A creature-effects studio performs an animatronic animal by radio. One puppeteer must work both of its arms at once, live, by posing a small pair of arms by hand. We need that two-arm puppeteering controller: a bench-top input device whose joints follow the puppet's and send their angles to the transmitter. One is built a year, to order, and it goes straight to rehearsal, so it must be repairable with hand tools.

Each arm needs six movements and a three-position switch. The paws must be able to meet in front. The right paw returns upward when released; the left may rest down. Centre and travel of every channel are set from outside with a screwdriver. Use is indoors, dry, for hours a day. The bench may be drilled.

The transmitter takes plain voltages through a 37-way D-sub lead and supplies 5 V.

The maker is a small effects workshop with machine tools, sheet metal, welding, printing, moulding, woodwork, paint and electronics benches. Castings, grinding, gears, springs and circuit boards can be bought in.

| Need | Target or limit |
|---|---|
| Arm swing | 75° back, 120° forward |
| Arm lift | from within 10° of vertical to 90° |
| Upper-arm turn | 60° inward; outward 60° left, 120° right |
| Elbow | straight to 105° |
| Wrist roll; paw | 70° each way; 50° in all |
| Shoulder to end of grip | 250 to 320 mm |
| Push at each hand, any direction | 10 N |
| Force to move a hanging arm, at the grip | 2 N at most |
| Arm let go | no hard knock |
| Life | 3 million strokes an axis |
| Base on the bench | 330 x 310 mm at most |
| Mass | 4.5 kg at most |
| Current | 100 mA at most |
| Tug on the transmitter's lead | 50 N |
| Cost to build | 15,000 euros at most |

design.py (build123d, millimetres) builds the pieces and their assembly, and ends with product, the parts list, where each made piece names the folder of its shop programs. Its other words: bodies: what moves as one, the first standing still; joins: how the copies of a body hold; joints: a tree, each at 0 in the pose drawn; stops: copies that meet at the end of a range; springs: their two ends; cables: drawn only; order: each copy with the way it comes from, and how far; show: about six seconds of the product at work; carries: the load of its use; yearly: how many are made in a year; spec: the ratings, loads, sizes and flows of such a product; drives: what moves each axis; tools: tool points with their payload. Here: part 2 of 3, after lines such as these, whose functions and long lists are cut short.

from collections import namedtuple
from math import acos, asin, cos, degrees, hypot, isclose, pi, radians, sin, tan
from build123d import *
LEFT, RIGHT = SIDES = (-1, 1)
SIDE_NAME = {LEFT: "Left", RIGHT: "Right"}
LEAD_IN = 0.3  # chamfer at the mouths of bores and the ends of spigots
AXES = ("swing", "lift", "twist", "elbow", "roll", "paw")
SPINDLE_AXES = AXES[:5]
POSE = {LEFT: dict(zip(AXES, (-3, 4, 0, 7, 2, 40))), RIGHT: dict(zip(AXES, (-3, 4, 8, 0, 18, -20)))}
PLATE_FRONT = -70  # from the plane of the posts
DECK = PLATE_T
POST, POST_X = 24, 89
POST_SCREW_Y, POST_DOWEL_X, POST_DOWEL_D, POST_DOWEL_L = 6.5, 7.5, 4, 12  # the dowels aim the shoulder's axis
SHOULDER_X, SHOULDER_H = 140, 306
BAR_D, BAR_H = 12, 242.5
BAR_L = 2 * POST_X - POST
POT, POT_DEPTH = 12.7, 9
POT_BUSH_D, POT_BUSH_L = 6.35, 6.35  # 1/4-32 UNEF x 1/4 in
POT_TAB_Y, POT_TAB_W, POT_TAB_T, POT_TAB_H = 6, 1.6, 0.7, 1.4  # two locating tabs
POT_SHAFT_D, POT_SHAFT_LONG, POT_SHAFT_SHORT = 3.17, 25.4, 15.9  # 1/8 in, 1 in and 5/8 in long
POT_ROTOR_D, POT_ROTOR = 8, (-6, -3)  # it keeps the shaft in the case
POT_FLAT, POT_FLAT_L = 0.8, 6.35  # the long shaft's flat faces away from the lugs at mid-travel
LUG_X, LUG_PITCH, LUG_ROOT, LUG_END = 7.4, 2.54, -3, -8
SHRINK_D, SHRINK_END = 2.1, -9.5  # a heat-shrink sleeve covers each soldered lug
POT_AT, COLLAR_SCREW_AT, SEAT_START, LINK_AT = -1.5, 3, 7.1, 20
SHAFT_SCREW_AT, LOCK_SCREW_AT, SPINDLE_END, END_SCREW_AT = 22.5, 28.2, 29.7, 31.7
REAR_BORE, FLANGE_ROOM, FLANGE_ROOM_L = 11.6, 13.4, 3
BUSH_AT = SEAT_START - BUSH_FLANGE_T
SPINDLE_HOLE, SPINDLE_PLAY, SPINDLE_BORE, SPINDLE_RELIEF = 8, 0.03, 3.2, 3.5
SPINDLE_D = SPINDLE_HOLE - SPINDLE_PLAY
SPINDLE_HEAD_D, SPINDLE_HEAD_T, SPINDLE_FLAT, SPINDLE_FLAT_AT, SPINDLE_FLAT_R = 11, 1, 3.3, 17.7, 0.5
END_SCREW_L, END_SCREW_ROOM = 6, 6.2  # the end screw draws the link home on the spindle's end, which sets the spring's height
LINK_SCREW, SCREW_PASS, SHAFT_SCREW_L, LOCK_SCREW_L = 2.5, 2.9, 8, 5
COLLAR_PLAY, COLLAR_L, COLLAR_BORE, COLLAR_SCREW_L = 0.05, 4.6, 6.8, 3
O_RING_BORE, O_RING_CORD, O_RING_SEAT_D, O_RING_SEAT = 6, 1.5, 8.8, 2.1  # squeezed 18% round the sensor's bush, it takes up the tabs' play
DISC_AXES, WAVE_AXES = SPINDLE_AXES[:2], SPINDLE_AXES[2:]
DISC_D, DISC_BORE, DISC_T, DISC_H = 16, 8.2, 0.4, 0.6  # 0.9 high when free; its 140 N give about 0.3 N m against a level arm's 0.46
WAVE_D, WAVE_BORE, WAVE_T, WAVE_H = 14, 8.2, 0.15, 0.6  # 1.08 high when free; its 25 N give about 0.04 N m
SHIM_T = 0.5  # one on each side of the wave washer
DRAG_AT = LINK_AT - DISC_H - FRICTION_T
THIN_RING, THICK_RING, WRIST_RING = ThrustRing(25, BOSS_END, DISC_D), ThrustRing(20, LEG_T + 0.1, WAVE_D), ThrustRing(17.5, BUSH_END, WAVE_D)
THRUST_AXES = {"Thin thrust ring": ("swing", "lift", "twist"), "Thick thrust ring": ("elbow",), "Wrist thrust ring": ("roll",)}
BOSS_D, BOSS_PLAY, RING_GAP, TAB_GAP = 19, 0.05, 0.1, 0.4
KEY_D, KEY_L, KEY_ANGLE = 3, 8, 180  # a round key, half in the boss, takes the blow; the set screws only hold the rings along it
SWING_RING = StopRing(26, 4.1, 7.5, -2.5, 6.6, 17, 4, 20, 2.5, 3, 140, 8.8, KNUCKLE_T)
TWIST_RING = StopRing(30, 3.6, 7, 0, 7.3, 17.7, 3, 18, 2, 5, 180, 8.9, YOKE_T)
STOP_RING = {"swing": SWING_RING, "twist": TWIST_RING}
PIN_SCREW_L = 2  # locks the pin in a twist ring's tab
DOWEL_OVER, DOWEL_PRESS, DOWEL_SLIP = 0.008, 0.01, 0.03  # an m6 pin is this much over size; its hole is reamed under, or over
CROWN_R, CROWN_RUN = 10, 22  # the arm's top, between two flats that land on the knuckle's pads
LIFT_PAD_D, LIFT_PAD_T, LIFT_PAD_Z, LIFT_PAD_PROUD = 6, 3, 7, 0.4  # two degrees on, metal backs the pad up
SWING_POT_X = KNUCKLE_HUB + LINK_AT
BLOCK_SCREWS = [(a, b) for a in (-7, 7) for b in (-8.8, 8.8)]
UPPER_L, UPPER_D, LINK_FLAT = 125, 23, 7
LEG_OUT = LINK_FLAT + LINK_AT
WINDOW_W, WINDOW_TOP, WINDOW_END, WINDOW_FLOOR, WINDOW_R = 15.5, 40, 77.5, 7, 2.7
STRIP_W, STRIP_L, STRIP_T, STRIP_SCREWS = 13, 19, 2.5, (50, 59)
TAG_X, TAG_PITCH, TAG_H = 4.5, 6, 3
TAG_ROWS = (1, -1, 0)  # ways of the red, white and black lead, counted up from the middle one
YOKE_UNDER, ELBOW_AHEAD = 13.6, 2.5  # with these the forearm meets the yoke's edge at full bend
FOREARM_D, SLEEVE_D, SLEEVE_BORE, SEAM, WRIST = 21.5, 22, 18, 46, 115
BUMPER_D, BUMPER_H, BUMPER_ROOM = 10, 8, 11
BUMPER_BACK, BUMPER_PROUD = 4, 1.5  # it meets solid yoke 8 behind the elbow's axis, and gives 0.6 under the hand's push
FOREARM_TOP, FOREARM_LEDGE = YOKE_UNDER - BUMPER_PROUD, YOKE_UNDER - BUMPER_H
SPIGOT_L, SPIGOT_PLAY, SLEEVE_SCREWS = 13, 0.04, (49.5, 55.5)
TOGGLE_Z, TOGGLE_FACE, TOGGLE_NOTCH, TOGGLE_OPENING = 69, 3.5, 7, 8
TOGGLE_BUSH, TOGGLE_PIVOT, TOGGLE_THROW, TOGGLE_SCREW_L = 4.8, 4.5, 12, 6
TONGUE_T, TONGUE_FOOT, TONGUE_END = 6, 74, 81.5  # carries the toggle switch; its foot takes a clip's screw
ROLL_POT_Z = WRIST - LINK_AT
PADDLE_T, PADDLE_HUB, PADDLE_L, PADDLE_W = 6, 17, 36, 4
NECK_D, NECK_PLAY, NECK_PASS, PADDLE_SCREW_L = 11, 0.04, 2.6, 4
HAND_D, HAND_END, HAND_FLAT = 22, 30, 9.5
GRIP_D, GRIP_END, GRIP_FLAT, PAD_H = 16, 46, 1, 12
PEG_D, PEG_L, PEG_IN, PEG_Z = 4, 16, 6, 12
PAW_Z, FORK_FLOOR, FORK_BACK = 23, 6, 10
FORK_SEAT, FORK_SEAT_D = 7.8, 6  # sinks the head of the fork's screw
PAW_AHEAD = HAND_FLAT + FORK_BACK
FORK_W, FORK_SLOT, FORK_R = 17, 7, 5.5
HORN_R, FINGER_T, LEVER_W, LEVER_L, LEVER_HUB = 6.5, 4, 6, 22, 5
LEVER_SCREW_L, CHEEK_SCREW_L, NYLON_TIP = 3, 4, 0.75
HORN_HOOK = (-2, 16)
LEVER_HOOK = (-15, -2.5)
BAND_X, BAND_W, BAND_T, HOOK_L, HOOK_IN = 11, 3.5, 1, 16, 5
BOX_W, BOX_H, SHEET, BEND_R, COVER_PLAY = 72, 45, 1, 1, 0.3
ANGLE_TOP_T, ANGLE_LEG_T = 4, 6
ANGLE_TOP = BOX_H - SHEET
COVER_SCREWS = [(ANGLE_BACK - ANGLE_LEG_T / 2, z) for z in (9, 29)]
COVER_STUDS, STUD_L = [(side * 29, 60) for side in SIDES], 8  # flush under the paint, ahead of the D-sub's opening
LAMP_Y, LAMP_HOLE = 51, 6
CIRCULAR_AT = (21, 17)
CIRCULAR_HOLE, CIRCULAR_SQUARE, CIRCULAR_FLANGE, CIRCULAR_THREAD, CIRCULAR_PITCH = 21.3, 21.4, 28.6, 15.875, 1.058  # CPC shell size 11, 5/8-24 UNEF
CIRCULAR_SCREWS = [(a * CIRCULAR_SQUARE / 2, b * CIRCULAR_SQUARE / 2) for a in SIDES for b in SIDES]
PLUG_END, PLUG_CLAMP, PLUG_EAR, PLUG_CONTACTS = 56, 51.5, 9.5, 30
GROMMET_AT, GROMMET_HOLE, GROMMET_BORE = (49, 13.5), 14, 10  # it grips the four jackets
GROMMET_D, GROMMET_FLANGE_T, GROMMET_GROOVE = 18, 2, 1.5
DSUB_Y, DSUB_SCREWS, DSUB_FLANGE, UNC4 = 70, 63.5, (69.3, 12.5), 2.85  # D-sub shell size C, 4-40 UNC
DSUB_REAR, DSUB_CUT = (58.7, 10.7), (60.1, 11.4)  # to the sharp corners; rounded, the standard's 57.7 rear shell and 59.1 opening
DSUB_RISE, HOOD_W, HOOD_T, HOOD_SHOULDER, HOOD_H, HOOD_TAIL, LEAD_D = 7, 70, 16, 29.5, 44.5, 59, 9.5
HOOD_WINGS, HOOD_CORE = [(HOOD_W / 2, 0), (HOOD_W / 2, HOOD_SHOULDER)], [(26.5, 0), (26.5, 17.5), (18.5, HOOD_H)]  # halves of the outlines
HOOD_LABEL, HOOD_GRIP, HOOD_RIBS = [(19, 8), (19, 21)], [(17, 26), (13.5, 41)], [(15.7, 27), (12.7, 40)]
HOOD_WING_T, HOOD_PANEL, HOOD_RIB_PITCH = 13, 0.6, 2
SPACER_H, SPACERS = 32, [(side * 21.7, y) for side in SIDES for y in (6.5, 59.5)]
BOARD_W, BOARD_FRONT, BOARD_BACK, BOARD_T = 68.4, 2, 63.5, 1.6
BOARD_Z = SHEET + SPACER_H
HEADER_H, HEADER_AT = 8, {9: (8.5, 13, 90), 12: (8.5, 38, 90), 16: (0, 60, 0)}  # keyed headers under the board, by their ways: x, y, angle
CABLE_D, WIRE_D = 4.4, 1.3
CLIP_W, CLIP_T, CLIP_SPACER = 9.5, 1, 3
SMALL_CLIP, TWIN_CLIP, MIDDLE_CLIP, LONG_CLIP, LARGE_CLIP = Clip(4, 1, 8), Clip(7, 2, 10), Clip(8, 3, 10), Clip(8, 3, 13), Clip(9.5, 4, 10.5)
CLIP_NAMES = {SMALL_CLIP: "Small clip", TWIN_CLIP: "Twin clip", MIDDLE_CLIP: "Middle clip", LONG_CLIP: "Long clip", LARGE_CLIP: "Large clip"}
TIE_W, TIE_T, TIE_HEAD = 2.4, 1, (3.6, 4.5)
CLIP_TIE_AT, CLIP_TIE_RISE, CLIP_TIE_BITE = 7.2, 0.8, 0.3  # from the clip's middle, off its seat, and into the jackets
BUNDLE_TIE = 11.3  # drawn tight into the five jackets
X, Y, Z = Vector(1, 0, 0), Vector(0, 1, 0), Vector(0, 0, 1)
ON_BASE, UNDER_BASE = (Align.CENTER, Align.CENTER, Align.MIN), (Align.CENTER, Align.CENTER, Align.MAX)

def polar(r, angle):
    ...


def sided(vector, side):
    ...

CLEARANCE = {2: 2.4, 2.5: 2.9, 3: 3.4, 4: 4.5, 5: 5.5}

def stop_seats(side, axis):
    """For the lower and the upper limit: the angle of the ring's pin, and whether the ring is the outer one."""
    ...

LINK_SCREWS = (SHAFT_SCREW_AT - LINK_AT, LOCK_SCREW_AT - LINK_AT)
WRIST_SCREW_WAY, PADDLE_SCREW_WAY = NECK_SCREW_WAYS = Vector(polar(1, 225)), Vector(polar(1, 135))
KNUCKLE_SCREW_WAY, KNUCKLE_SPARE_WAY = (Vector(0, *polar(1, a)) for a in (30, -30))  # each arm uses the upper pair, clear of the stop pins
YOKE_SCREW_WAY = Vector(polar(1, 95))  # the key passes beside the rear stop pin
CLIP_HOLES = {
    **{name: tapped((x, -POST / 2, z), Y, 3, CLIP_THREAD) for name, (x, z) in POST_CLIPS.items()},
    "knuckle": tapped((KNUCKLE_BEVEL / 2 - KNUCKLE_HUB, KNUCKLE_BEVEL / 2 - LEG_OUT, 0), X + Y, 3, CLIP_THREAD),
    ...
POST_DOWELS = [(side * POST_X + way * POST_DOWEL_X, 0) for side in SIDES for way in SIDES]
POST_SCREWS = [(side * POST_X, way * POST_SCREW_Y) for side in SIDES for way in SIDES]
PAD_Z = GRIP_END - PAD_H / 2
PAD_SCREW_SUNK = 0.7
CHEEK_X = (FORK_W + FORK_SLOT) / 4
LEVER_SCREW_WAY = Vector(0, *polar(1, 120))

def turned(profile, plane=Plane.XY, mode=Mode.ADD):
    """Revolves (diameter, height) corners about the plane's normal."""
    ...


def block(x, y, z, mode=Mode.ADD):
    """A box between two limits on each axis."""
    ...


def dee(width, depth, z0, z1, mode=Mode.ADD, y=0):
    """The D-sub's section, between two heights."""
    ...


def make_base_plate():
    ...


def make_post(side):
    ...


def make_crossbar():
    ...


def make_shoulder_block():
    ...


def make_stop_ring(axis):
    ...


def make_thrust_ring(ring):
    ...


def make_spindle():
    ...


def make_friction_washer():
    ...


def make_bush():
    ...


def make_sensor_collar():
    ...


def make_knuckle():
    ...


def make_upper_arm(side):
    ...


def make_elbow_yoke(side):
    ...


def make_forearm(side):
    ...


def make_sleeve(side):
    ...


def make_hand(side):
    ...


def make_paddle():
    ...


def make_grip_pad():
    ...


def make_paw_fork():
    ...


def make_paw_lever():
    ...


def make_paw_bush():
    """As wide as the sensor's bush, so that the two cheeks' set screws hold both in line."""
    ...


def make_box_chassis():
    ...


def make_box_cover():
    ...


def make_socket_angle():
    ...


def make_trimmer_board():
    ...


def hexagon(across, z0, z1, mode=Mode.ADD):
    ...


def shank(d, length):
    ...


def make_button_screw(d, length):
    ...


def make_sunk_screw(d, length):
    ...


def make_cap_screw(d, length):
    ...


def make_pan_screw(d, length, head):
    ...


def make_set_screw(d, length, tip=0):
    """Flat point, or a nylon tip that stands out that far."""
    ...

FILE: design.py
def make_round(d, height, bore=0, edge=0):
    """Dowel, stud, washer, shim, pad or bumper."""
    with BuildPart() as piece:
        Cylinder(d / 2, height, align=ON_BASE)
        if edge:
            chamfer(piece.edges().filter_by(GeomType.CIRCLE), edge)
        if bore:
            Hole(bore / 2)
    return piece.part


def make_dowel(d, length):
    return make_round(d + DOWEL_OVER, length, edge=0.15 * d)


def make_o_ring():
    with BuildPart() as ring:
        Torus((O_RING_BORE + O_RING_CORD) / 2, O_RING_CORD / 2)
    return ring.part


def make_disc_spring():
    """At the working height."""
    with BuildPart() as disc:
        turned([(DISC_D, 0), (DISC_D, DISC_T), (DISC_BORE, DISC_H), (DISC_BORE, DISC_H - DISC_T)])
    return disc.part


def make_wave_washer(d, bore, t, height):
    """Three waves, at the working height."""
    rise = (height - t) / 2
    rims = [Edge.make_spline([(*polar(r, a), rise * (1 + cos(radians(3 * a)))) for a in range(0, 360, 10)], periodic=True) for r in (bore / 2, d / 2)]
    with BuildPart() as washer:
        extrude(Face.make_surface_from_curves(*rims), amount=t, dir=Z)
    return washer.part


def make_sensor_body():
    back = -POT_DEPTH
    with BuildPart() as body:
        with BuildSketch(Plane.XY.offset(back)):
            RectangleRounded(POT, POT, 1)
        extrude(amount=POT_DEPTH)
        with BuildSketch(Plane.XY.offset(-1.5), Plane.XY.offset(back + 1.3)):  # seams of the front and rear lids
            Rectangle(2 * POT, 2 * POT)
            RectangleRounded(POT - 0.6, POT - 0.6, 0.7, mode=Mode.SUBTRACT)
        extrude(amount=0.3, mode=Mode.SUBTRACT)
        turned([(0, 0), (POT_BUSH_D, 0), (POT_BUSH_D, POT_BUSH_L - LEAD_IN), (POT_BUSH_D - 2 * LEAD_IN, POT_BUSH_L), (0, POT_BUSH_L)])
        with GridLocations(0, 2 * POT_TAB_Y, 1, 2):
            Box(POT_TAB_W, POT_TAB_T, POT_TAB_H, align=ON_BASE)
        with Locations((0, 0, back)):
            Cylinder(4.5, 0.6, mode=Mode.SUBTRACT)
        rear, front, room = POT_ROTOR[0] - 0.02, POT_ROTOR[1] + 0.02, POT_ROTOR_D + 1
        turned([(0, rear), (room, rear), (room, front), (SPINDLE_BORE, front), (SPINDLE_BORE, POT_BUSH_L), (0, POT_BUSH_L)], mode=Mode.SUBTRACT)
        for y in (-LUG_PITCH, 0, LUG_PITCH):
            block((POT / 2, LUG_X + 0.3), (y - 0.7, y + 0.7), (LUG_ROOT - 0.6, LUG_ROOT))
            block((LUG_X - 0.3, LUG_X + 0.3), (y - 0.7, y + 0.7), (LUG_END, LUG_ROOT))
    return body.part


def make_sensor_shaft(length):
    """The long shaft has a flat, the short one a screwdriver's slot."""
    with BuildPart() as shaft:
        rear, front = POT_ROTOR
        turned([(0, rear), (POT_ROTOR_D, rear), (POT_ROTOR_D, front), (POT_SHAFT_D, front),
                (POT_SHAFT_D, length - LEAD_IN), (POT_SHAFT_D - 2 * LEAD_IN, length), (0, length)])
        if length == POT_SHAFT_LONG:
            block((POT_FLAT, POT_SHAFT_D), (-POT_SHAFT_D, POT_SHAFT_D), (length - POT_FLAT_L, length), Mode.SUBTRACT)
        else:
            block((-POT_SHAFT_D, POT_SHAFT_D), (-0.4, 0.4), (length - 0.8, length), Mode.SUBTRACT)
    return shaft.part


def make_tag_strip():
    with BuildPart() as strip:
        with BuildSketch():
            RectangleRounded(STRIP_W, STRIP_L, 1)
            with GridLocations(0, STRIP_SCREWS[1] - STRIP_SCREWS[0], 1, 2):
                Circle(CLEARANCE[2] / 2, mode=Mode.SUBTRACT)
        extrude(amount=STRIP_T)
        with Locations((0, 0, STRIP_T)), GridLocations(2 * TAG_X, TAG_PITCH, 2, 3):
            Box(0.6, 2, TAG_H, align=ON_BASE)
    return strip.part


def make_toggle_case():
    with BuildPart() as case:
        Box(9, 5.6, 10, align=UNDER_BASE)
        Cylinder(TOGGLE_BUSH / 2, 5.6, align=ON_BASE)
        with Locations((0, 0, -10)), GridLocations(LUG_PITCH, 0, 3, 1):
            Box(0.6, 1.5, 2.5, align=UNDER_BASE)
        with Locations((0, 0, TOGGLE_PIVOT)):
            Sphere(1.55, mode=Mode.SUBTRACT)
            Cylinder(1.35, 3, align=ON_BASE, mode=Mode.SUBTRACT)
    return case.part


def make_toggle_lever():
    with BuildPart() as lever:
        Cylinder(0.85, 11.5, align=ON_BASE)
        with Locations((0, 0, 0), (0, 0, 11.5)):
            Sphere(1.5)
    return lever.part


def clip_bundle(clip):
    """Screwed shut, the loop wraps its cables: their squeezed diameter, the height of their middle, and the place of each about it."""
    n = clip.cables
    d = clip.d * pi / (pi + n) if n > 1 else clip.d
    cores = [polar(d / 2 / sin(pi / n), (2 * k + 1) * 180 / n - 90) for k in range(n)] if n > 1 else [(0, 0)]
    return d, CLIP_T + d / 2 - cores[0][1], cores


def wrap(clip, wall):
    """The outline that stands that far off the clip's cables."""
    d, _, cores = clip_bundle(clip)
    with BuildSketch(mode=Mode.PRIVATE) as outline:
        if clip.cables == 1:
            Circle(d / 2 + wall)
        elif clip.cables == 2:
            SlotCenterToCenter(d, d + 2 * wall)
        else:
            Polygon(*cores, align=None)
            offset(amount=d / 2 + wall)
    return outline.sketch


def make_loop_clip(clip):
    """Screw on the z axis; the cables run along y."""
    with BuildPart() as band:
        with BuildSketch(Plane.XZ):
            Rectangle(clip.reach, 2 * CLIP_T, align=(Align.MIN, Align.MIN))
            with Locations((clip.reach, clip_bundle(clip)[1])):
                add(wrap(clip, CLIP_T))
                add(wrap(clip, 0), mode=Mode.SUBTRACT)
        extrude(amount=CLIP_W / 2, both=True)
        Cylinder(CLIP_W / 2, 2 * CLIP_T, align=ON_BASE)
        Hole(CLEARANCE[3] / 2)
    return band.part


def make_clip_tie(clip):
    """Round the same cables, with its head toward the clip's screw."""
    d = clip_bundle(clip)[0]
    with BuildPart() as tie:
        with BuildSketch(Plane.XZ):
            add(wrap(clip, TIE_T - CLIP_TIE_BITE))
            with Locations(polar(d + TIE_HEAD[0] / 2 - 2 * CLIP_TIE_BITE, 150)):
                Rectangle(*TIE_HEAD, rotation=150)
            add(wrap(clip, -CLIP_TIE_BITE), mode=Mode.SUBTRACT)
        extrude(amount=TIE_W / 2, both=True)
    return tie.part


def make_cable_tie(across, corner):
    with BuildPart() as tie:
        with BuildSketch():
            RectangleRounded(across + 2 * TIE_T, across + 2 * TIE_T, corner + TIE_T)
            RectangleRounded(across, across, corner, mode=Mode.SUBTRACT)
        extrude(amount=TIE_W / 2, both=True)
        with Locations((-across / 2 - 2.3, 0)):
            Box(*TIE_HEAD, TIE_W)
    return tie.part


def make_paw_band(span):
    with BuildPart() as band:
        with BuildSketch():
            with Locations((span / 2, 0)):
                SlotCenterToCenter(span, 2 + 2 * BAND_T)
                SlotCenterToCenter(span, 2, mode=Mode.SUBTRACT)
        extrude(amount=BAND_W / 2, both=True)
    return band.part


def make_circular_socket():
    """The flange lies behind the panel, whose outer face is z = 0."""
    with BuildPart() as socket:
        with BuildSketch(Plane.XY.offset(-SHEET)):
            RectangleRounded(CIRCULAR_FLANGE, CIRCULAR_FLANGE, 3)
            with Locations(*CIRCULAR_SCREWS):
                Circle(3 / 2, mode=Mode.SUBTRACT)
        extrude(amount=-5)
        turned([(0, -10), (17.5, -10), (17.5, 3), (CIRCULAR_THREAD, 3), (CIRCULAR_THREAD, 14), (0, 14)])
    return socket.part


def make_circular_plug(ring_start, ring_end, ribs, rib_w):
    with BuildPart() as plug:
        turned([(CIRCULAR_THREAD, ring_start), (23.5, ring_start), (23.5, ring_end), (20, ring_end), (20, 21), (21.5, 21), (21.5, 23), (20, 23), (20, 33),
                (16.5, 48), (16.5, PLUG_END), (10, PLUG_END), (10, PLUG_CONTACTS), (0, PLUG_CONTACTS), (0, 14), (CIRCULAR_THREAD, 14)])
        with Locations((0, 0, ring_start)), PolarLocations(11.8, ribs):
            Box(1.8, rib_w, ring_end - ring_start, align=ON_BASE)
        with Locations((0, 0, 23)), PolarLocations(10, 8):
            Box(2, 2, 10, align=ON_BASE)
        with BuildSketch(Plane.XZ):  # ears of the cable clamp
            with Locations((0, PLUG_CLAMP)):
                SlotCenterToCenter(2 * PLUG_EAR, 6)
                Rectangle(12, 6, mode=Mode.SUBTRACT)
        extrude(amount=4.5, both=True)
        turned([(16, PLUG_CLAMP - 2.5), (18, PLUG_CLAMP - 2.5), (18, PLUG_CLAMP + 2.5), (16, PLUG_CLAMP + 2.5)])
        with Locations(*[Plane((side * PLUG_EAR, 0, PLUG_CLAMP), z_dir=Y) for side in SIDES]):
            Cylinder(3 / 2, 12, mode=Mode.SUBTRACT)
        with Locations(*[Plane((side * PLUG_EAR, 4.5, PLUG_CLAMP), z_dir=Y) for side in SIDES]):
            Cylinder(2.9, 6, align=ON_BASE, mode=Mode.SUBTRACT)
    return plug.part


def make_grommet():
    with BuildPart() as grommet:
        with Locations(Z * (GROMMET_FLANGE_T / 2), -Z * (GROMMET_GROOVE + GROMMET_FLANGE_T / 2)):
            Cylinder(GROMMET_D / 2, GROMMET_FLANGE_T)
        fillet(grommet.edges().filter_by(GeomType.CIRCLE), 0.8)
        Cylinder(GROMMET_HOLE / 2, GROMMET_GROOVE, align=UNDER_BASE)
        Hole(GROMMET_BORE / 2)
        fillet([e for e in grommet.edges().filter_by(GeomType.CIRCLE) if isclose(e.radius, GROMMET_BORE / 2)], 0.4)
    return grommet.part


def make_dsub_socket():
    with BuildPart() as socket:
        with BuildSketch():
            RectangleRounded(*DSUB_FLANGE, 1)
            with GridLocations(DSUB_SCREWS, 0, 2, 1):
                Circle(3.1 / 2, mode=Mode.SUBTRACT)
        extrude(amount=1)
        dee(55.4, 7.9, 1, DSUB_RISE)
        dee(*DSUB_REAR, -4, 0)
        block((-26, 26), (-2.2, 2.2), (-7, -4))  # solder cups
    return socket.part


def make_dsub_shell():
    with BuildPart() as shell:
        dee(56.6, 9, 1.2 - DSUB_RISE, 0)
        dee(55.5, 8, -DSUB_RISE, 0, Mode.SUBTRACT)
    return shell.part


def symmetric(half, mode=Mode.ADD):
    Polygon(*half, *[(-x, y) for x, y in reversed(half)], align=None, mode=mode)


def make_dsub_hood():
    with BuildPart() as hood:
        for half, thickness in ((HOOD_WINGS, HOOD_WING_T), (HOOD_CORE, HOOD_T)):
            with BuildSketch(Plane.XZ) as outline:
                symmetric(half)
                fillet(outline.vertices(), 1.5)
            extrude(amount=thickness / 2, both=True)
            fillet(hood.faces().sort_by(Axis.Y)[0].edges() + hood.faces().sort_by(Axis.Y)[-1].edges(), 1)
        faces = [Plane.XZ.offset(side * HOOD_T / 2) for side in SIDES]
        with BuildSketch(*faces) as panels:
            symmetric(HOOD_LABEL)
            symmetric(HOOD_GRIP)
            fillet(panels.vertices(), 1.5)
        extrude(amount=HOOD_PANEL, both=True, mode=Mode.SUBTRACT)
        with BuildSketch(*faces):  # slanted ribs in the grip panel
            with Locations((0, sum(z for _, z in HOOD_RIBS) / 2)), GridLocations(HOOD_RIB_PITCH, 0, 21, 1):
                Rectangle(HOOD_RIB_PITCH / 3, HOOD_H, rotation=45)
            symmetric(HOOD_RIBS, Mode.INTERSECT)
        extrude(amount=1.5 * HOOD_PANEL, both=True, mode=Mode.SUBTRACT)
        for z, width, depth in ((HOOD_H, 17.5, 13.5), (HOOD_TAIL, 15.5, 12.5)):
            with BuildSketch(Plane.XY.offset(z)):
                RectangleRounded(width, depth, 4)
        loft()
        with BuildSketch(*[Plane.XY.offset(HOOD_H + z) for z in (3, 7, 11)]):  # slots of the strain relief
            with GridLocations(0, 14, 1, 2):
                Rectangle(20, 4)
        extrude(amount=1.4, mode=Mode.SUBTRACT)
        with GridLocations(DSUB_SCREWS, 0, 2, 1):
            Hole(3.2 / 2)
    return hood.part


def make_thumbscrew():
    with BuildPart() as screw:
        turned([*shank(UNC4, HOOD_SHOULDER + 4.5), (UNC4, 0), (4.5, 0), (4.5, 3), (6, 3), (6, 10), (4.5, 11), (0, 11)])
        with Locations((0, 0, 3)), PolarLocations(3, 12):
            Box(0.6, 0.6, 8, align=ON_BASE, mode=Mode.SUBTRACT)
    return screw.part


def make_far_plug():
    with BuildPart() as plug:
        add([make_dsub_hood(), make_dsub_shell()])
        with Locations((0, 0, HOOD_SHOULDER)), GridLocations(DSUB_SCREWS, 0, 2, 1):
            add(make_thumbscrew())
    return plug.part


def make_hex_post(across, height, thread, stud, depth):
    with BuildPart() as post:
        hexagon(across, 0, height)
        if stud:
            Cylinder(thread / 2, stud, align=UNDER_BASE)
        with Locations((0, 0, height)):
            Hole(thread / 2, depth)
    return post.part


def make_header(ways):
    with BuildPart() as header:
        Box(2 * ways + 1.9, 4.5, 6, align=UNDER_BASE)
        Box(2 * ways + 0.6, 3.6, HEADER_H, align=UNDER_BASE)
    return header.part


def make_lamp():
    with BuildPart() as lamp:
        turned([(0, 0), (5, 0), (5, 7.3), (5.8, 7.3), (5.8, 8.3), (5, 8.3), (5, 15.9), (0, 15.9)])
        fillet(lamp.edges().sort_by(Axis.Z)[-1], 2.4)
    return lamp.part


# ---------------------------------------------------------------- places
LINKS = ("frame", "knuckle", "upper arm", "yoke", "forearm", "hand", "lever")


def facing(at, z_dir, x_dir=None):
    return Plane(origin=at, x_dir=x_dir, z_dir=z_dir).location


def point(place, at=(0, 0, 0)):
    return (place * Pos(*at)).position


def way(place, direction=Z):
    return point(place, direction) - point(place)


def link_frames(side):
    swing, lift, twist, elbow, roll, paw = POSE[side].values()
    shoulder = Pos(side * SHOULDER_X, 0, DECK + SHOULDER_H)
    knuckle = shoulder * Rot(X=-swing)
    upper = knuckle * Rot(Y=-side * lift)
    yoke = upper * Pos(0, 0, -UPPER_L) * Rot(Z=-side * twist)
    forearm = yoke * Pos(0, -ELBOW_AHEAD, 0) * Rot(X=-elbow) * Pos(0, ELBOW_AHEAD, 0)
    hand = forearm * Pos(0, 0, -WRIST) * Rot(Z=-side * roll)
    fork = hand * Pos(0, -PAW_AHEAD, -PAW_Z)
    frames = dict(zip(LINKS, (shoulder, knuckle, upper, yoke, forearm, hand, fork * Rot(X=paw))))
    return {**frames, "fork": fork, "post": Pos(side * POST_X, 0, DECK)}


FRAMES = {side: link_frames(side) for side in SIDES}


def on(side, link, at, z_dir, x_dir=None):
    """A place on a link, given as for the right arm."""
    return FRAMES[side][link] * facing(sided(at, side), sided(z_dir, side), None if x_dir is None else sided(x_dir, side))


# Fixed link, the housing's rear face, the way of the sensor's shaft, of the collar's set screw, of the lugs (left, right), and of the moving link's set screws
Joint = namedtuple("Joint", "fixed face axis collar_screw lugs link_screws")
JOINTS = {
    "swing": Joint("frame", -X * SWING_POT_X, X, Y, (-Y, -Y), KNUCKLE_SCREW_WAY),
    "lift": Joint("knuckle", -Y * LEG_OUT, Y, X, (-X, -X), X),
    "twist": Joint("upper arm", -Z * WINDOW_END, -Z, -Y, (-Y, -Y), YOKE_SCREW_WAY),
    "elbow": Joint("yoke", (-LEG_OUT, -ELBOW_AHEAD, 0), X, Y, (Z, -Y), Y),
    "roll": Joint("forearm", -Z * ROLL_POT_Z, -Z, Y, (Y, Y), WRIST_SCREW_WAY),
    "paw": Joint("fork", -X * (FORK_W / 2), X, -Z, (Z, Z), LEVER_SCREW_WAY),
}


def moving_link(axis):
    return LINKS[AXES.index(axis) + 1]


def housing(side, axis, along=0):
    """On a joint's axis, in the fixed link, with x toward the collar's set screw."""
    j = JOINTS[axis]
    return on(side, j.fixed, j.face, j.axis, j.collar_screw) * Pos(0, 0, along)


def collar(side, axis, along=0):
    """The same, with x toward the sensor's lugs."""
    j = JOINTS[axis]
    return on(side, j.fixed, j.face, j.axis, j.lugs[SIDES.index(side)]) * Pos(0, 0, along)


def sensor(side, axis):
    return collar(side, axis, 0 if axis == "paw" else POT_AT)


def rotor(side, axis, along=0):
    """On a joint's axis, in the moving link, with x toward its set screws."""
    fixed = housing(side, axis, along)
    return facing(point(fixed), way(fixed), way(FRAMES[side][moving_link(axis)], sided(JOINTS[axis].link_screws, side)))


def set_screw(place, tip, length):
    """A set screw that comes in along x until its tip stands that far from the axis."""
    return place * facing(X * (tip + length), X)


def on_boss(side, axis, angle):
    """At the foot of the stop rings' boss, with x turned as the link turns."""
    j, (a, b) = JOINTS[axis], polar(1, angle)
    return on(side, j.fixed, j.face, j.axis, (0, -a, b) if axis == "swing" else (-a, b, 0)) * Pos(0, 0, STOP_RING[axis].start)


def stop_rings(side, axis):
    """The rings of the lower and the upper limit, each with its pin, whose end is flush with the tab."""
    ring, places = STOP_RING[axis], []
    for angle, outer in stop_seats(side, axis):
        base = on_boss(side, axis, angle)
        seat = base * Pos(0, 0, outer * (ring.t + RING_GAP))
        flipped = outer if axis == "twist" else side == RIGHT
        pin = (base if axis == "twist" else seat) * Pos(ring.pin_at, 0, ring.tab_from)
        places.append((seat * Pos(0, 0, ring.t) * Rot(X=180) if flipped else seat, pin))
    return places


def paddle_screw(side):
    return set_screw(on(side, "hand", -Z * LINK_SCREWS[0], -Z, PADDLE_SCREW_WAY), SPINDLE_D / 2, PADDLE_SCREW_L)


def ring_screw(place, ring):
    return set_screw(place * Pos(0, 0, ring.t / 2) * Rot(Z=ring.screw_angle), (BOSS_D - BOSS_PLAY) / 2, ring.screw_l)


def pin_screw(place):
    return set_screw(place * Pos(TWIST_RING.pin_at, 0, TWIST_RING.tab_to / 2), (TWIST_RING.pin_d + DOWEL_OVER) / 2, PIN_SCREW_L)

# Loop clips: link, size, the way from the screw to the loop, and the arms that have one
CLIP_SEATS = {
    "post top inner": ("post", LARGE_CLIP, -X, SIDES),
    "post low inner": ("post", LARGE_CLIP, -X, SIDES),
    "post top outer": ("post", MIDDLE_CLIP, X, SIDES),
    "post low outer": ("post", MIDDLE_CLIP, X, SIDES),
    "knuckle": ("knuckle", LONG_CLIP, Z, SIDES),
    "upper arm": ("upper arm", TWIN_CLIP, (2, 0, -1), SIDES),
    "forearm": ("forearm", MIDDLE_CLIP, -Y, SIDES),
    "yoke": ("yoke", SMALL_CLIP, Z, SIDES),
    "sleeve": ("forearm", SMALL_CLIP, -Z, SIDES),
    "skirt": ("forearm", SMALL_CLIP, -Y, (LEFT,)),
    "hand": ("hand", SMALL_CLIP, (0, -3, 1), (RIGHT,)),
}
CLIPS = [(side, name) for side in SIDES for name, seat in CLIP_SEATS.items() if side in seat[3]]
CLIPS_OF = {size: [c for c in CLIPS if CLIP_SEATS[c[1]][1] == size] for size in CLIP_NAMES}
RAISED_CLIPS = [c for c in CLIPS if c[1] == "yoke"]  # a spacer lifts the cable over the thrust ring
TIED_CLIPS = [(RIGHT, name) for name in ("post top outer", "post low outer", "forearm")]  # a tie on each side of the clip
ODD_SCREWS = {"skirt": "Short clip screw", "yoke": "Long clip screw", "sleeve": "Long clip screw"}
CLIP_SCREWS = {screw: [c for c in CLIPS if ODD_SCREWS.get(c[1], "Clip screw") == screw] for screw in ("Clip screw", *ODD_SCREWS.values())}


def clip_place(side, name):
    link, _, loop, _ = CLIP_SEATS[name]
    return on(side, link, CLIP_HOLES[name].at, -CLIP_HOLES[name].along, loop) * Pos(0, 0, CLIP_SPACER * (name == "yoke"))


def clip_loop(side, name):
    size = CLIP_SEATS[name][1]
    return clip_place(side, name) * Pos(size.reach, 0, clip_bundle(size)[1])


def toggle(side):
    return on(side, "forearm", (TOGGLE_FACE, 0, -TOGGLE_Z), -X, Y)


def tag_strip(side):
    return FRAMES[side]["upper arm"] * facing((0, WINDOW_FLOOR, -sum(STRIP_SCREWS) / 2), -Y, X)


def turned_over(side):
    """A piece that is the same both ways up serves the left arm upside down."""
    return Rot(Y=180 * (side == LEFT))


def named(side, thing):
    return "frame" if thing in ("frame", "post") else f"{SIDE_NAME[side].lower()} {thing}"


def each(*axes):
    return [(side, axis) for side in SIDES for axis in axes]


BOX = Pos(0, PLATE_FRONT, DECK)
DSUB = BOX * Pos(0, DSUB_Y, BOX_H)
HOOD = DSUB * Pos(0, 0, DSUB_RISE)
FAR_PLUG = facing((-35, 168, DECK + HOOD_T / 2), X, Y)  # the lead's far plug waits for the transmitter
DSUB_POSTS = [Pos(side * DSUB_SCREWS / 2, 0, 0) for side in SIDES]
HOOKS = [FRAMES[RIGHT]["fork"] * Pos(0, *HORN_HOOK), FRAMES[RIGHT]["lever"] * Pos(0, *LEVER_HOOK)]
BAND_ENDS = [point(hook, X * BAND_X) for hook in HOOKS]


def box_side(side, at, x_dir=Z):
    return BOX * facing((side * BOX_W / 2, *at), X * side, x_dir)


def circular_plug(side):
    return box_side(side, CIRCULAR_AT, (0, -1, -2) if side == LEFT else (0, 2, -1))


def header(side, ways):
    x, y, angle = HEADER_AT[ways]
    return BOX * Pos(side * x, y, BOARD_Z) * Rot(Z=angle)


# ---------------------------------------------------------------- cables
JACKET, LEAD_COLOURS = "#77767c plastic", ("#d02840 plastic", "white plastic", "black plastic")
FOREARM_CABLES, SHOULDER_CABLES = ("paw", "toggle", "roll"), ("lift", "elbow", "twist", "swing")
SHOULDER_PINS = ("lift", "elbow", "swing", "twist")  # their order on the header

# Free runs between the clips, as (outboard, y, z): a list for each cable, or one for the middle of a bundle
TIE_AT = (163, -35, 309)
BOWS = {LEFT: ([(170, -19, 208), (172, -34, 270)], [(177, -14, 213), (179, -29, 273)], [(167, -13, 206), (168, -28, 270)]),
        RIGHT: ([(179, -16, 211), (178, -34, 270)], [(186, -11, 212), (184, -29, 270)], [(177, -10, 207), (177, -27, 268)])}
ARCHES = {LEFT: ([(143, -43, 334), (118, -43, 340), (94, -40, 330), (85, -32, 305)], [(144, -36, 336), (115, -36, 345), (85, -34, 334), (78, -29, 307)],
                 [(142, -47, 326), (118, -43, 333), (98, -34, 327), (90, -25, 307)]),
          RIGHT: ([(145, -45, 328), (122, -45, 334), (100, -40, 325), (92, -30, 302)], [(150, -38, 328), (127, -39, 334), (103, -32, 326), (93, -22, 300)],
                  [(144, -47, 321), (122, -47, 325), (105, -41, 319), (98, -28, 299)])}
LOOPS = {LEFT: ([(101, -18, 331), (83, -20, 333), (67, -22, 320), (69, -23, 298)], [(100, -12, 335), (76, -11, 340), (59, -15, 323), (65, -18, 299)],
                [(99, -10, 329), (82, -10, 332), (67, -13, 319), (71, -16, 297)]),
         RIGHT: ([(100, -18, 333), (78, -20, 338), (64, -22, 321), (70, -23, 297)], [(99, -12, 334), (76, -12, 338), (58, -16, 320), (65, -18, 297)],
                 [(99, -9, 330), (83, -10, 333), (69, -14, 319), (72, -16, 297)])}
OUTER_DROP, INNER_DROP = {LEFT: (98, -19, 186), RIGHT: (94, -19, 184)}, {LEFT: (85, -23, 186), RIGHT: (77, -22, 184)}
OUTER_FOOT = {LEFT: [(104, -21, 68), (113, -35, 40)], RIGHT: [(103, -21, 70), (112, -35, 41)]}
INNER_LOW, INNER_FOOT = {LEFT: (84, -22, 99), RIGHT: (81, -22, 99)}, (68, -21, 25)
ELBOW_BOW = {LEFT: [(152, -15, 255), (170, -14, 235), (178, -13, 211), (163, -12, 191)], RIGHT: [(147, -15, 255), (163, -12, 232), (172, -11, 208), (159, -12, 190)]}
LEAD = [(-3, 0, 139), (-15, -4, 162), (-38, -18, 168), (-70, -38, 156), (-105, -52, 130), (-143, -56, 92), (-177, -44, 55),
        (-197, -15, 34), (-206, 30, 32), (-199, 85, 34), (-175, 140, 37), (-140, 160, 36), (-100, 145, 22), (-50, 120, 12), (0, 116, 16),
        (44, 122, 26), (88, 125, 27), (139, 135, 37), (180, 160, 45), (219, 200, 61), (226, 232, 76), (195, 252, 87), (146, 245, 83), (108, 222, 68), (76, 186, 32)]

# Where each jacket ends and the way of its three leads, on the sensor's link; (left, right) where the arms differ
TAILS = {
    "swing": [[(-61, -19, -22), (-60, -17, -8), (-57, -14, -1)]] * 2,
    "lift": [[(8, -37, 10), (14, -40, 4), (8, -43, -1), (-3, -43, 0)], [(-14, -32, 12), (-9, -41, 6)]],
    "twist": [[(1, -12, -44)]] * 2,
    "elbow": [[(-26.5, -14.5, 0.4), (-34, -13, 4), (-39.5, -8, 7)], [(-26.5, -14.5, 0.4), (-30, -14.5, -6), (-35, -14, -11), (-39, -11.5, -7)]],
    "roll": [[(-14.4, 6, -86), (-8, 16, -84)]] * 2,
    "toggle": [[(18.7, -8.7, -47), (21, -3, -61)]] * 2,
}
PAW_LEADS = [(11, 3, 8.5), (0, 0, 9.5), (-11, -2, 14), (-21, -2, 17), (-25, -1, 12)]
ROLL_SLACK = {LEFT: (16, -6, 13), RIGHT: (8, -30, -84)}  # a loop of the leads by the fork; a bow of the cable on the forearm

# Service loops in the box: the board is plugged up outside it, upside down, and the cover can be laid aside
PIGTAIL = [(19, 25, 10), (17, 40, 4), (10, 48, 4), (6, 38, 5), (8.5, 19, 9)]
SHOULDER_END, SHOULDER_LOOP = (27, *GROMMET_AT), [(17, 54, 11), (15, 66, 6), (8, 71, 9), (6, 60, 13), (8.5, 43, 14)]
LOOM = [(0, 50, 17), (0, 25, 20), (0, 9, 14), (0, 22, 5), (0, 55, 4), (0, 68, 16)]


def tie_place(side):
    return facing(sided(TIE_AT, side), sided((-0.5, -0.1, 1), side), Y)


def strand(side, link, centre, heading, k, count, spread=1):
    """One of the cables that lie round a bundle's middle; the first is in front."""
    heading = Vector(heading).normalized()
    front = (heading * heading.Y - Y).normalized()
    a, b = polar(spread * CABLE_D / 2 / sin(radians(180 / count)), 360 * k / count) if count > 1 else (0, 0)
    return [named(side, link), Vector(centre) + front * a + heading.cross(front) * (b * side), heading]


def in_clip(side, name, heading, k=0):
    """Through the clip, in the place nearest to the cable's own in the bundle."""
    (link, size), place = CLIP_SEATS[name][:2], clip_loop(side, name)
    along = way(place, Y if way(place, Y).dot(sided(heading, side)) > 0 else -Y)
    body, own_place, _ = strand(side, link, point(place), along, k + 0.1, size.cables)
    core = min((point(place, (x, 0, z)) for x, z in clip_bundle(size)[2]), key=lambda at: (at - own_place).length)
    stations = [(end * CLIP_W / 2, 0) for end in (-1, 1)]
    if (side, name) in TIED_CLIPS:
        stations = [(0, 0), *((end * CLIP_TIE_AT + edge * TIE_W / 2, CLIP_TIE_RISE) for end in (-1, 1) for edge in (-1, 1))]
    return [[body, core + along * reach + way(place) * rise, along] for reach, rise in sorted(stations)]


def in_bundle(side, at, heading, k, count, spread=1):
    return strand(side, "frame", sided(at, side), sided(heading, side), k, count, spread)[:2]


def in_tie(side, k):
    return strand(side, "upper arm", point(tie_place(side)), way(tie_place(side)), k, 5)


def free(side, links, points):
    return [[named(side, link), sided(at, side)] for link, at in zip(links, points)]


def tail(side, name):
    """The jacket's end, then the points that its leads pass."""
    if name == "paw":
        body, at, heading = in_clip(side, "skirt" if side == LEFT else "hand", -Z)[1]
        points = [ROLL_SLACK[LEFT], *PAW_LEADS] if side == LEFT else PAW_LEADS
        return [[body, at + heading * 4], *([named(side, "hand"), point(FRAMES[side]["fork"], sided(p, side))] for p in points)]
    link = "forearm" if name == "toggle" else JOINTS[name].fixed
    return [[named(side, link), point(FRAMES[side][link], sided(p, side))] for p in TAILS[name][SIDES.index(side)]]


def forearm_cable(side, name):
    """Up the forearm, over the shoulder, down the post's outer edge and into the circular plug."""
    k, forearm = FOREARM_CABLES.index(name), FRAMES[side]["forearm"]
    start = {
        "paw": in_clip(side, "skirt", Z) if side == LEFT else [*in_clip(side, "hand", Z), [named(side, "forearm"), point(forearm, ROLL_SLACK[RIGHT])]],
        "toggle": [],
        "roll": [*in_clip(side, "sleeve", -Y), [named(side, "forearm"), point(forearm, sided((-3, -16, -72), side))]],
    }[name]
    plug = circular_plug(side)
    return [
        tail(side, name)[0], *start, *in_clip(side, "forearm", Z, k),
        *free(side, ("upper arm", "upper arm"), BOWS[side][k]), in_tie(side, (0.5, 1.5, 4.5)[k]),
        *free(side, ("knuckle", "knuckle", "frame", "frame"), ARCHES[side][k]),
        *in_clip(side, "post top outer", -Z, k), in_bundle(side, OUTER_DROP[side], -Z, k, 3, 1.3), *in_clip(side, "post low outer", -Z, k),
        *(in_bundle(side, at, -Z, k, 3) for at in OUTER_FOOT[side]),
        *(strand(side, "frame", point(plug, Z * z), -way(plug), k, 3) for z in (PLUG_END, PLUG_CONTACTS)),
    ]


def shoulder_cable(side, name):
    """Over the knuckle, down the post's inner edge, and through the grommet, where its jacket ends."""
    k, route = SHOULDER_CABLES.index(name), [tail(side, name)[0]]
    if name == "elbow":
        route += [*in_clip(side, "yoke", X), *free(side, ("yoke", "yoke", "upper arm", "upper arm"), ELBOW_BOW[side][::-1])]
    if name in ("elbow", "twist"):
        route += [*in_clip(side, "upper arm", Z, k - 0.5), in_tie(side, k + 1.5)]
    if name != "swing":
        route += [*in_clip(side, "knuckle", -X, k), *free(side, ["frame"] * 4, LOOPS[side][k])]
    grommet = box_side(side, GROMMET_AT)
    return [
        *route, *in_clip(side, "post top inner", -Z, k), in_bundle(side, INNER_DROP[side], -Z, k + 0.2, 4, 2),
        in_bundle(side, INNER_LOW[side], -Z, k + 0.1, 4, 1.2), *in_clip(side, "post low inner", -Z, k),
        in_bundle(side, INNER_FOOT, (-1, 0, -0.7), k, 4), strand(side, "frame", point(grommet), -way(grommet), k, 4),
        strand(side, "frame", point(BOX, sided(SHOULDER_END, side)), -way(grommet), k, 4),
    ]


def leads(side, name):
    """Red, white and black, from the jacket's end to the three lugs."""
    path = tail(side, name)
    body = path[-1][0]
    if name == "toggle":
        place, across, heading = toggle(side) * Pos(0, 0, -12.5), way(toggle(side), X), way(toggle(side)) - Z
    else:
        place = sensor(side, name) * Pos(LUG_X, 0, LUG_END)
        across, heading = way(place, Y), way(place, Z - X * (0.8 if name in ("swing", "roll") else 0.2))
    routes = []
    for k in (-1, 0, 1):
        route = [[link, at + across * (k * WIRE_D)] for link, at in path]
        lug = [body, point(place) + across * (k * LUG_PITCH), heading.normalized()]
        if name == "twist":  # by way of the tag strip, each lead on its own row: the two tags of a row are one way
            tag = [body, point(tag_strip(side), (TAG_X if k >= 0 else -TAG_X, TAG_ROWS[k + 1] * TAG_PITCH, STRIP_T + TAG_H))]
            routes += [(k, [*route, tag]), (k, [tag, lug])]
        else:
            routes.append((k, [*route, lug]))
    return [{"d": WIRE_D, "finish": LEAD_COLOURS[k + 1], "through": route} for k, route in routes]


def shrink_sleeves(side, axis):
    body, place = named(side, JOINTS[axis].fixed.replace("fork", "hand")), sensor(side, axis)
    return [{"d": SHRINK_D, "finish": "black rubber", "through": [[body, point(place, (LUG_X, k * LUG_PITCH, z))] for z in (LUG_ROOT, SHRINK_END)]} for k in (-1, 0, 1)]


def box_leads(side, ways, start, loop):
    """Single leads, in threes, from that point round a service loop to their header"""
    routes = []
    for k in range(ways):
        across, up = WIRE_D * (k // 3 - (ways / 3 - 1) / 2), WIRE_D * (k % 3 - 1)
        route = [start + Vector(0, across, up), *(point(BOX, sided(at, side)) + sided((across, 0, up), side) for at in loop),
                 point(header(side, ways), (2 * k + 1 - ways, 0, -HEADER_H))]
        routes.append({"d": WIRE_D, "finish": LEAD_COLOURS[k % 3], "through": [["frame", at] for at in route]})
    return routes


CABLES = [
    *({"d": CABLE_D, "finish": JACKET, "through": forearm_cable(side, name)} for side in SIDES for name in FOREARM_CABLES),
    *({"d": CABLE_D, "finish": JACKET, "through": shoulder_cable(side, name)} for side in SIDES for name in SHOULDER_CABLES),
    {"d": LEAD_D, "finish": "#d8d2b0 plastic", "through": [
        ["frame", point(HOOD, Z * HOOD_TAIL), Z], *(["frame", at] for at in LEAD), ["frame", point(FAR_PLUG, Z * HOOD_TAIL), -way(FAR_PLUG)]]},
    {"d": CABLE_D, "finish": JACKET, "through": [  # sixteen-core loom to the D-sub
        ["frame", point(header(0, 16), -Z * HEADER_H)], *(["frame", point(BOX, at)] for at in LOOM), ["frame", point(DSUB, -Z * 7), Z]]},
    *(wire for side in SIDES for name in (*SHOULDER_CABLES, *FOREARM_CABLES) for wire in leads(side, name)),
    *(sleeve for side, axis in each(*AXES) for sleeve in shrink_sleeves(side, axis)),
    *(wire for side in SIDES for wire in box_leads(side, 9, point(box_side(side, CIRCULAR_AT), -Z * 10), PIGTAIL)),
    *(wire for side in SIDES for wire in box_leads(side, 12, point(BOX, sided(SHOULDER_END, side)), SHOULDER_LOOP)),
]


# ---------------------------------------------------------------- assembly
if __name__ == "__main__":
    block_, knuckle_, spindle_ = make_shoulder_block(), make_knuckle(), make_spindle()
    swing_ring, twist_ring = make_stop_ring("swing"), make_stop_ring("twist")
    thin_ring, thick_ring, wrist_ring = make_thrust_ring(THIN_RING), make_thrust_ring(THICK_RING), make_thrust_ring(WRIST_RING)
    paddle_, pad_, fork_, lever_ = make_paddle(), make_grip_pad(), make_paw_fork(), make_paw_lever()
    sensor_body, strip_ = make_sensor_body(), make_tag_strip()
    long_shaft, short_shaft = make_sensor_shaft(POT_SHAFT_LONG), make_sensor_shaft(POT_SHAFT_SHORT)
    toggle_case, toggle_lever = make_toggle_case(), make_toggle_lever()
    bush_, collar_, o_ring, paw_bush = make_bush(), make_sensor_collar(), make_o_ring(), make_paw_bush()
    disc_spring, friction_washer = make_disc_spring(), make_friction_washer()
    wave, shim = make_wave_washer(WAVE_D, WAVE_BORE, WAVE_T, WAVE_H), make_round(WAVE_D, SHIM_T, SPINDLE_HOLE)
    swing_pin, twist_pin = (make_dowel(r.pin_d, r.pin_l) for r in (SWING_RING, TWIST_RING))
    ring_key, post_dowel = make_dowel(KEY_D, KEY_L), make_dowel(POST_DOWEL_D, POST_DOWEL_L)
    lift_pad, bumper = make_round(LIFT_PAD_D, LIFT_PAD_T), make_round(BUMPER_D, BUMPER_H, edge=0.5)
    collar_screw, toggle_screw = make_set_screw(3, COLLAR_SCREW_L), make_set_screw(3, TOGGLE_SCREW_L)
    shaft_screw, lock_screw, hub_screw = (make_set_screw(LINK_SCREW, length) for length in (SHAFT_SCREW_L, LOCK_SCREW_L, PADDLE_SCREW_L))
    lever_screw, tab_screw, cheek_screw = make_set_screw(2, LEVER_SCREW_L), make_set_screw(2, PIN_SCREW_L), make_set_screw(3, CHEEK_SCREW_L, NYLON_TIP)
    swing_screw, twist_screw = (make_set_screw(r.screw, r.screw_l) for r in (SWING_RING, TWIST_RING))
    button = {length: make_button_screw(3, length) for length in (6, 8, 10)}
    sunk = {size: make_sunk_screw(*size) for size in ((2.5, 12), (3, 14), (5, 20), (5, 35))}
    pan_m2, pan_m3, hook_screw = make_pan_screw(2, 6, 4), make_pan_screw(3, 8, 5.6), make_cap_screw(2, HOOK_L)
    clips, clip_spacer = {size: make_loop_clip(size) for size in CLIPS_OF}, make_round(6, CLIP_SPACER, 3.2)
    sensor_tie, bundle_tie = make_cable_tie(POT, 1), make_cable_tie(BUNDLE_TIE, BUNDLE_TIE / 2 - 0.1)
    clip_tie = make_clip_tie(MIDDLE_CLIP)
    socket_, grommet_, stud = make_circular_socket(), make_grommet(), make_round(3, STUD_L)
    spacer, jack_post, nut_m3 = make_hex_post(5.5, SPACER_H, 3, 6, 6), make_hex_post(4.75, 5.5, UNC4, 6, 5), make_hex_post(5.5, 2.4, 3, 0, 2.4)
    thumbscrew = make_thumbscrew()
    headers = {ways: make_header(ways) for ways in HEADER_AT}

    assembly = Compound(children=[
        Location((0, 0, 0)) * make_base_plate(),  # Base plate-1
        *[Location((x, y, 0)) * post_dowel for x, y in POST_DOWELS],  # Post dowel
        FRAMES[LEFT]["post"] * make_post(LEFT),  # Left post-1
        FRAMES[RIGHT]["post"] * make_post(RIGHT),  # Right post-1
        *[facing((x, y, 0), -Z) * sunk[5, 20] for x, y in POST_SCREWS],  # Post screw
        facing((-BAR_L / 2, 0, DECK + BAR_H), X) * make_crossbar(),  # Crossbar-1
        *[on(s, "post", (POST / 2, 0, BAR_H), X) * sunk[5, 35] for s in SIDES],  # Crossbar screw

        *[housing(s, "swing") * block_ for s in SIDES],  # Shoulder block
        *[on(s, "post", (-POST / 2, a, SHOULDER_H + b), -X) * sunk[2.5, 12] for s in SIDES for a, b in BLOCK_SCREWS],  # Block screw
        *[FRAMES[s]["knuckle"] * turned_over(s) * knuckle_ for s in SIDES],  # Knuckle
        *[on(s, "knuckle", (-CROWN_R, 0, k * LIFT_PAD_Z), -X) * lift_pad for s in SIDES for k in SIDES],  # Lift pad
        FRAMES[LEFT]["upper arm"] * make_upper_arm(LEFT),  # Left upper arm-1
        FRAMES[RIGHT]["upper arm"] * make_upper_arm(RIGHT),  # Right upper arm-1
        FRAMES[LEFT]["yoke"] * make_elbow_yoke(LEFT),  # Left elbow yoke-1
        FRAMES[RIGHT]["yoke"] * make_elbow_yoke(RIGHT),  # Right elbow yoke-1
        FRAMES[LEFT]["forearm"] * make_forearm(LEFT),  # Left forearm-1
        FRAMES[RIGHT]["forearm"] * make_forearm(RIGHT),  # Right forearm-1
        *[FRAMES[s]["forearm"] * Pos(0, BUMPER_BACK, FOREARM_LEDGE) * bumper for s in SIDES],  # Elbow bumper
        FRAMES[LEFT]["forearm"] * make_sleeve(LEFT),  # Left sleeve-1
        FRAMES[RIGHT]["forearm"] * make_sleeve(RIGHT),  # Right sleeve-1
        *[on(s, "forearm", (0, SLEEVE_D / 2, -z), Y) * button[8] for s in SIDES for z in SLEEVE_SCREWS],  # Sleeve screw
        FRAMES[LEFT]["hand"] * make_hand(LEFT),  # Left hand-1
        FRAMES[RIGHT]["hand"] * make_hand(RIGHT),  # Right hand-1
        *[FRAMES[s]["hand"] * Pos(0, 0, -PADDLE_T / 2) * Rot(Z=180 * (s == LEFT)) * paddle_ for s in SIDES],  # Paddle
        on(RIGHT, "hand", (PEG_IN - HAND_D / 2, 0, -PEG_Z), -X) * make_dowel(PEG_D, PEG_L),  # Thumb peg-1
        *[FRAMES[s]["hand"] * Pos(0, 0, -PAD_Z) * turned_over(s) * pad_ for s in SIDES],  # Grip pad
        *[on(s, "hand", (PAD_SCREW_SUNK - GRIP_D / 2, 0, -PAD_Z), -X) * sunk[3, 14] for s in SIDES],  # Pad screw
        *[FRAMES[s]["fork"] * fork_ for s in SIDES],  # Paw fork
        *[on(s, "fork", Y * FORK_SEAT, -Y) * button[8] for s in SIDES],  # Fork screw
        *[FRAMES[s]["lever"] * lever_ for s in SIDES],  # Paw lever

        *[rotor(s, a) * spindle_ for s, a in each(*SPINDLE_AXES)],  # Spindle
        *[housing(s, a, BUSH_AT) * bush_ for s, a in each(*SPINDLE_AXES)],  # Bush
        *[housing(s, a, THIN_RING.start) * thin_ring for s, a in each(*THRUST_AXES["Thin thrust ring"])],  # Thin thrust ring
        *[housing(s, "elbow", THICK_RING.start) * thick_ring for s in SIDES],  # Thick thrust ring
        *[housing(s, "roll", WRIST_RING.start) * wrist_ring for s in SIDES],  # Wrist thrust ring
        *[rotor(s, a, DRAG_AT) * friction_washer for s, a in each(*DISC_AXES)],  # Friction washer
        *[rotor(s, a, LINK_AT - DISC_H) * disc_spring for s, a in each(*DISC_AXES)],  # Disc spring
        *[rotor(s, a, DRAG_AT + SHIM_T) * wave for s, a in each(*WAVE_AXES)],  # Wave washer
        *[rotor(s, a, along) * shim for s, a in each(*WAVE_AXES) for along in (DRAG_AT, LINK_AT - SHIM_T)],  # Shim
        *[rotor(s, a, END_SCREW_AT) * button[END_SCREW_L] for s, a in each(*SPINDLE_AXES)],  # End screw
        *[collar(s, a) * collar_ for s, a in each(*SPINDLE_AXES)],  # Sensor collar
        *[collar(s, a, O_RING_SEAT - O_RING_CORD / 2) * o_ring for s, a in each(*SPINDLE_AXES)],  # Sensor O-ring
        *[sensor(s, a) * sensor_body for s, a in each(*SPINDLE_AXES)],  # Sensor body
        *[rotor(s, a, POT_AT) * long_shaft for s, a in each(*SPINDLE_AXES)],  # Sensor shaft
        *[set_screw(housing(s, a, COLLAR_SCREW_AT), (REAR_BORE - COLLAR_PLAY) / 2, COLLAR_SCREW_L) * collar_screw for s, a in each(*SPINDLE_AXES)],  # Sensor set screw
        *[set_screw(rotor(s, a, SHAFT_SCREW_AT), POT_FLAT, SHAFT_SCREW_L) * shaft_screw for s, a in each(*SPINDLE_AXES)],  # Shaft set screw
        *[set_screw(rotor(s, a, LOCK_SCREW_AT), SPINDLE_FLAT, LOCK_SCREW_L) * lock_screw for s, a in each(*SPINDLE_AXES)],  # Spindle set screw
        *[paddle_screw(s) * hub_screw for s in SIDES],  # Paddle set screw

        *[ring * swing_ring for s in SIDES for ring, _ in stop_rings(s, "swing")],  # Swing stop ring
        *[pin * swing_pin for s in SIDES for _, pin in stop_rings(s, "swing")],  # Swing stop pin
        *[ring_screw(ring, SWING_RING) * swing_screw for s in SIDES for ring, _ in stop_rings(s, "swing")],  # Swing ring screw
        *[ring * twist_ring for s in SIDES for ring, _ in stop_rings(s, "twist")],  # Twist stop ring
        *[pin * twist_pin for s in SIDES for _, pin in stop_rings(s, "twist")],  # Twist stop pin
        *[ring_screw(ring, TWIST_RING) * twist_screw for s in SIDES for ring, _ in stop_rings(s, "twist")],  # Twist ring screw
        *[pin_screw(ring) * tab_screw for s in SIDES for ring, _ in stop_rings(s, "twist")],  # Pin set screw
        *[on_boss(s, a, KEY_ANGLE) * Pos(BOSS_D / 2, 0, 0) * ring_key for s, a in each(*STOP_RING)],  # Ring key

        *[sensor(s, "paw") * sensor_body for s in SIDES],  # Paw sensor body
        *[rotor(s, "paw") * short_shaft for s in SIDES],  # Paw sensor shaft
        *[housing(s, "paw", FORK_W) * Rot(X=180) * paw_bush for s in SIDES],  # Paw bush
        *[set_screw(housing(s, "paw", FORK_W / 2 + k * CHEEK_X), POT_BUSH_D / 2, CHEEK_SCREW_L) * cheek_screw for s in SIDES for k in SIDES],  # Cheek set screw
        *[set_screw(rotor(s, "paw", FORK_W / 2), POT_SHAFT_D / 2, LEVER_SCREW_L) * lever_screw for s in SIDES],  # Lever set screw
        *[hook * facing(X * (LEVER_W / 2 + HOOK_L - HOOK_IN), X) * hook_screw for hook in HOOKS],  # Band screw
        facing(BAND_ENDS[0], way(HOOKS[0], X), BAND_ENDS[1] - BAND_ENDS[0]) * make_paw_band((BAND_ENDS[1] - BAND_ENDS[0]).length),  # Paw band-1
        *[sensor(s, "paw") * Pos(0, 0, -1.75) * Rot(Z=90 * s) * sensor_tie for s in SIDES],  # Sensor tie

        *[tag_strip(s) * strip_ for s in SIDES],  # Tag strip
        *[on(s, "upper arm", (0, WINDOW_FLOOR - STRIP_T, -z), -Y) * pan_m2 for s in SIDES for z in STRIP_SCREWS],  # Strip screw
        *[toggle(s) * toggle_case for s in SIDES],  # Toggle case
        *[toggle(s) * Pos(0, 0, TOGGLE_PIVOT) * toggle_lever for s in SIDES],  # Toggle lever
        *[set_screw(toggle(s) * Pos(0, 0, TONGUE_T / 2), TOGGLE_BUSH / 2, TOGGLE_SCREW_L) * toggle_screw for s in SIDES],  # Toggle set screw
        *[clip_place(*c) * clips[SMALL_CLIP] for c in CLIPS_OF[SMALL_CLIP]],  # Small clip
        *[clip_place(*c) * clips[TWIN_CLIP] for c in CLIPS_OF[TWIN_CLIP]],  # Twin clip
        *[clip_place(*c) * clips[MIDDLE_CLIP] for c in CLIPS_OF[MIDDLE_CLIP]],  # Middle clip
        *[clip_place(*c) * clips[LONG_CLIP] for c in CLIPS_OF[LONG_CLIP]],  # Long clip
        *[clip_place(*c) * clips[LARGE_CLIP] for c in CLIPS_OF[LARGE_CLIP]],  # Large clip
        *[clip_place(*c) * Pos(0, 0, 2 * CLIP_T) * button[8] for c in CLIP_SCREWS["Clip screw"]],  # Clip screw
        *[clip_place(*c) * Pos(0, 0, 2 * CLIP_T) * button[6] for c in CLIP_SCREWS["Short clip screw"]],  # Short clip screw
        *[clip_place(*c) * Pos(0, 0, 2 * CLIP_T) * button[10] for c in CLIP_SCREWS["Long clip screw"]],  # Long clip screw
        *[clip_place(*c) * Pos(0, 0, -CLIP_SPACER) * clip_spacer for c in RAISED_CLIPS],  # Clip spacer
        *[tie_place(s) * bundle_tie for s in SIDES],  # Bundle tie
        *[clip_loop(*c) * Pos(0, k * CLIP_TIE_AT, CLIP_TIE_RISE) * clip_tie for c in TIED_CLIPS for k in SIDES],  # Clip tie

        BOX * make_box_chassis(),  # Box chassis-1
        BOX * make_box_cover(),  # Box cover-1
        BOX * make_socket_angle(),  # Socket angle-1
        *[BOX * facing((x, y, BOX_H), -Z) * stud for x, y in COVER_STUDS],  # Cover stud
        *[BOX * facing((x, y, ANGLE_TOP - ANGLE_TOP_T), -Z) * nut_m3 for x, y in COVER_STUDS],  # Stud nut
        *[box_side(s, at) * button[6] for s in SIDES for at in COVER_SCREWS],  # Cover screw
        *[BOX * Pos(x, y, SHEET) * spacer for x, y in SPACERS],  # Board spacer
        BOX * Pos(0, 0, BOARD_Z) * make_trimmer_board(),  # Trimmer board-1
        *[BOX * Pos(x, y, BOARD_Z + BOARD_T) * button[6] for x, y in SPACERS],  # Board screw
        BOX * Pos(0, LAMP_Y, BOARD_Z + BOARD_T) * make_lamp(),  # Lamp-1
        *[header(s, 9) * headers[9] for s in SIDES],  # Forearm header
        *[header(s, 12) * headers[12] for s in SIDES],  # Shoulder header
        header(0, 16) * headers[16],  # Output header-1
        *[box_side(s, CIRCULAR_AT) * socket_ for s in SIDES],  # Circular socket
        *[box_side(s, CIRCULAR_AT) * Pos(a, b, 0) * button[6] for s in SIDES for a, b in CIRCULAR_SCREWS],  # Socket screw
        circular_plug(LEFT) * make_circular_plug(7, 18, 10, 3),  # Left plug-1
        circular_plug(RIGHT) * make_circular_plug(7, 14.5, 40, 0.9),  # Right plug-1
        *[circular_plug(s) * facing((k * PLUG_EAR, 4.5, PLUG_CLAMP), Y) * pan_m3 for s in SIDES for k in SIDES],  # Plug clamp screw
        *[box_side(s, GROMMET_AT) * grommet_ for s in SIDES],  # Grommet
        DSUB * make_dsub_socket(),  # D-sub socket-1
        *[DSUB * post * Pos(0, 0, 1) * jack_post for post in DSUB_POSTS],  # Jack post
        HOOD * make_dsub_hood(),  # D-sub hood-1
        HOOD * make_dsub_shell(),  # D-sub shell-1
        *[HOOD * post * Pos(0, 0, HOOD_SHOULDER) * thumbscrew for post in DSUB_POSTS],  # Thumbscrew
        FAR_PLUG * make_far_plug(),  # Transmitter plug-1
    ])


# ---------------------------------------------------------------- product
def own(side, piece):
    return f"{SIDE_NAME[side]} {piece}-1"


def copies(piece, side, count):
    return [f"{piece}-{SIDES.index(side) * count + k + 1}" for k in range(count)]


def one(piece, side):
    return copies(piece, side, 1)[0]


def every(piece, count):
    return [f"{piece}-{k + 1}" for k in range(count)]
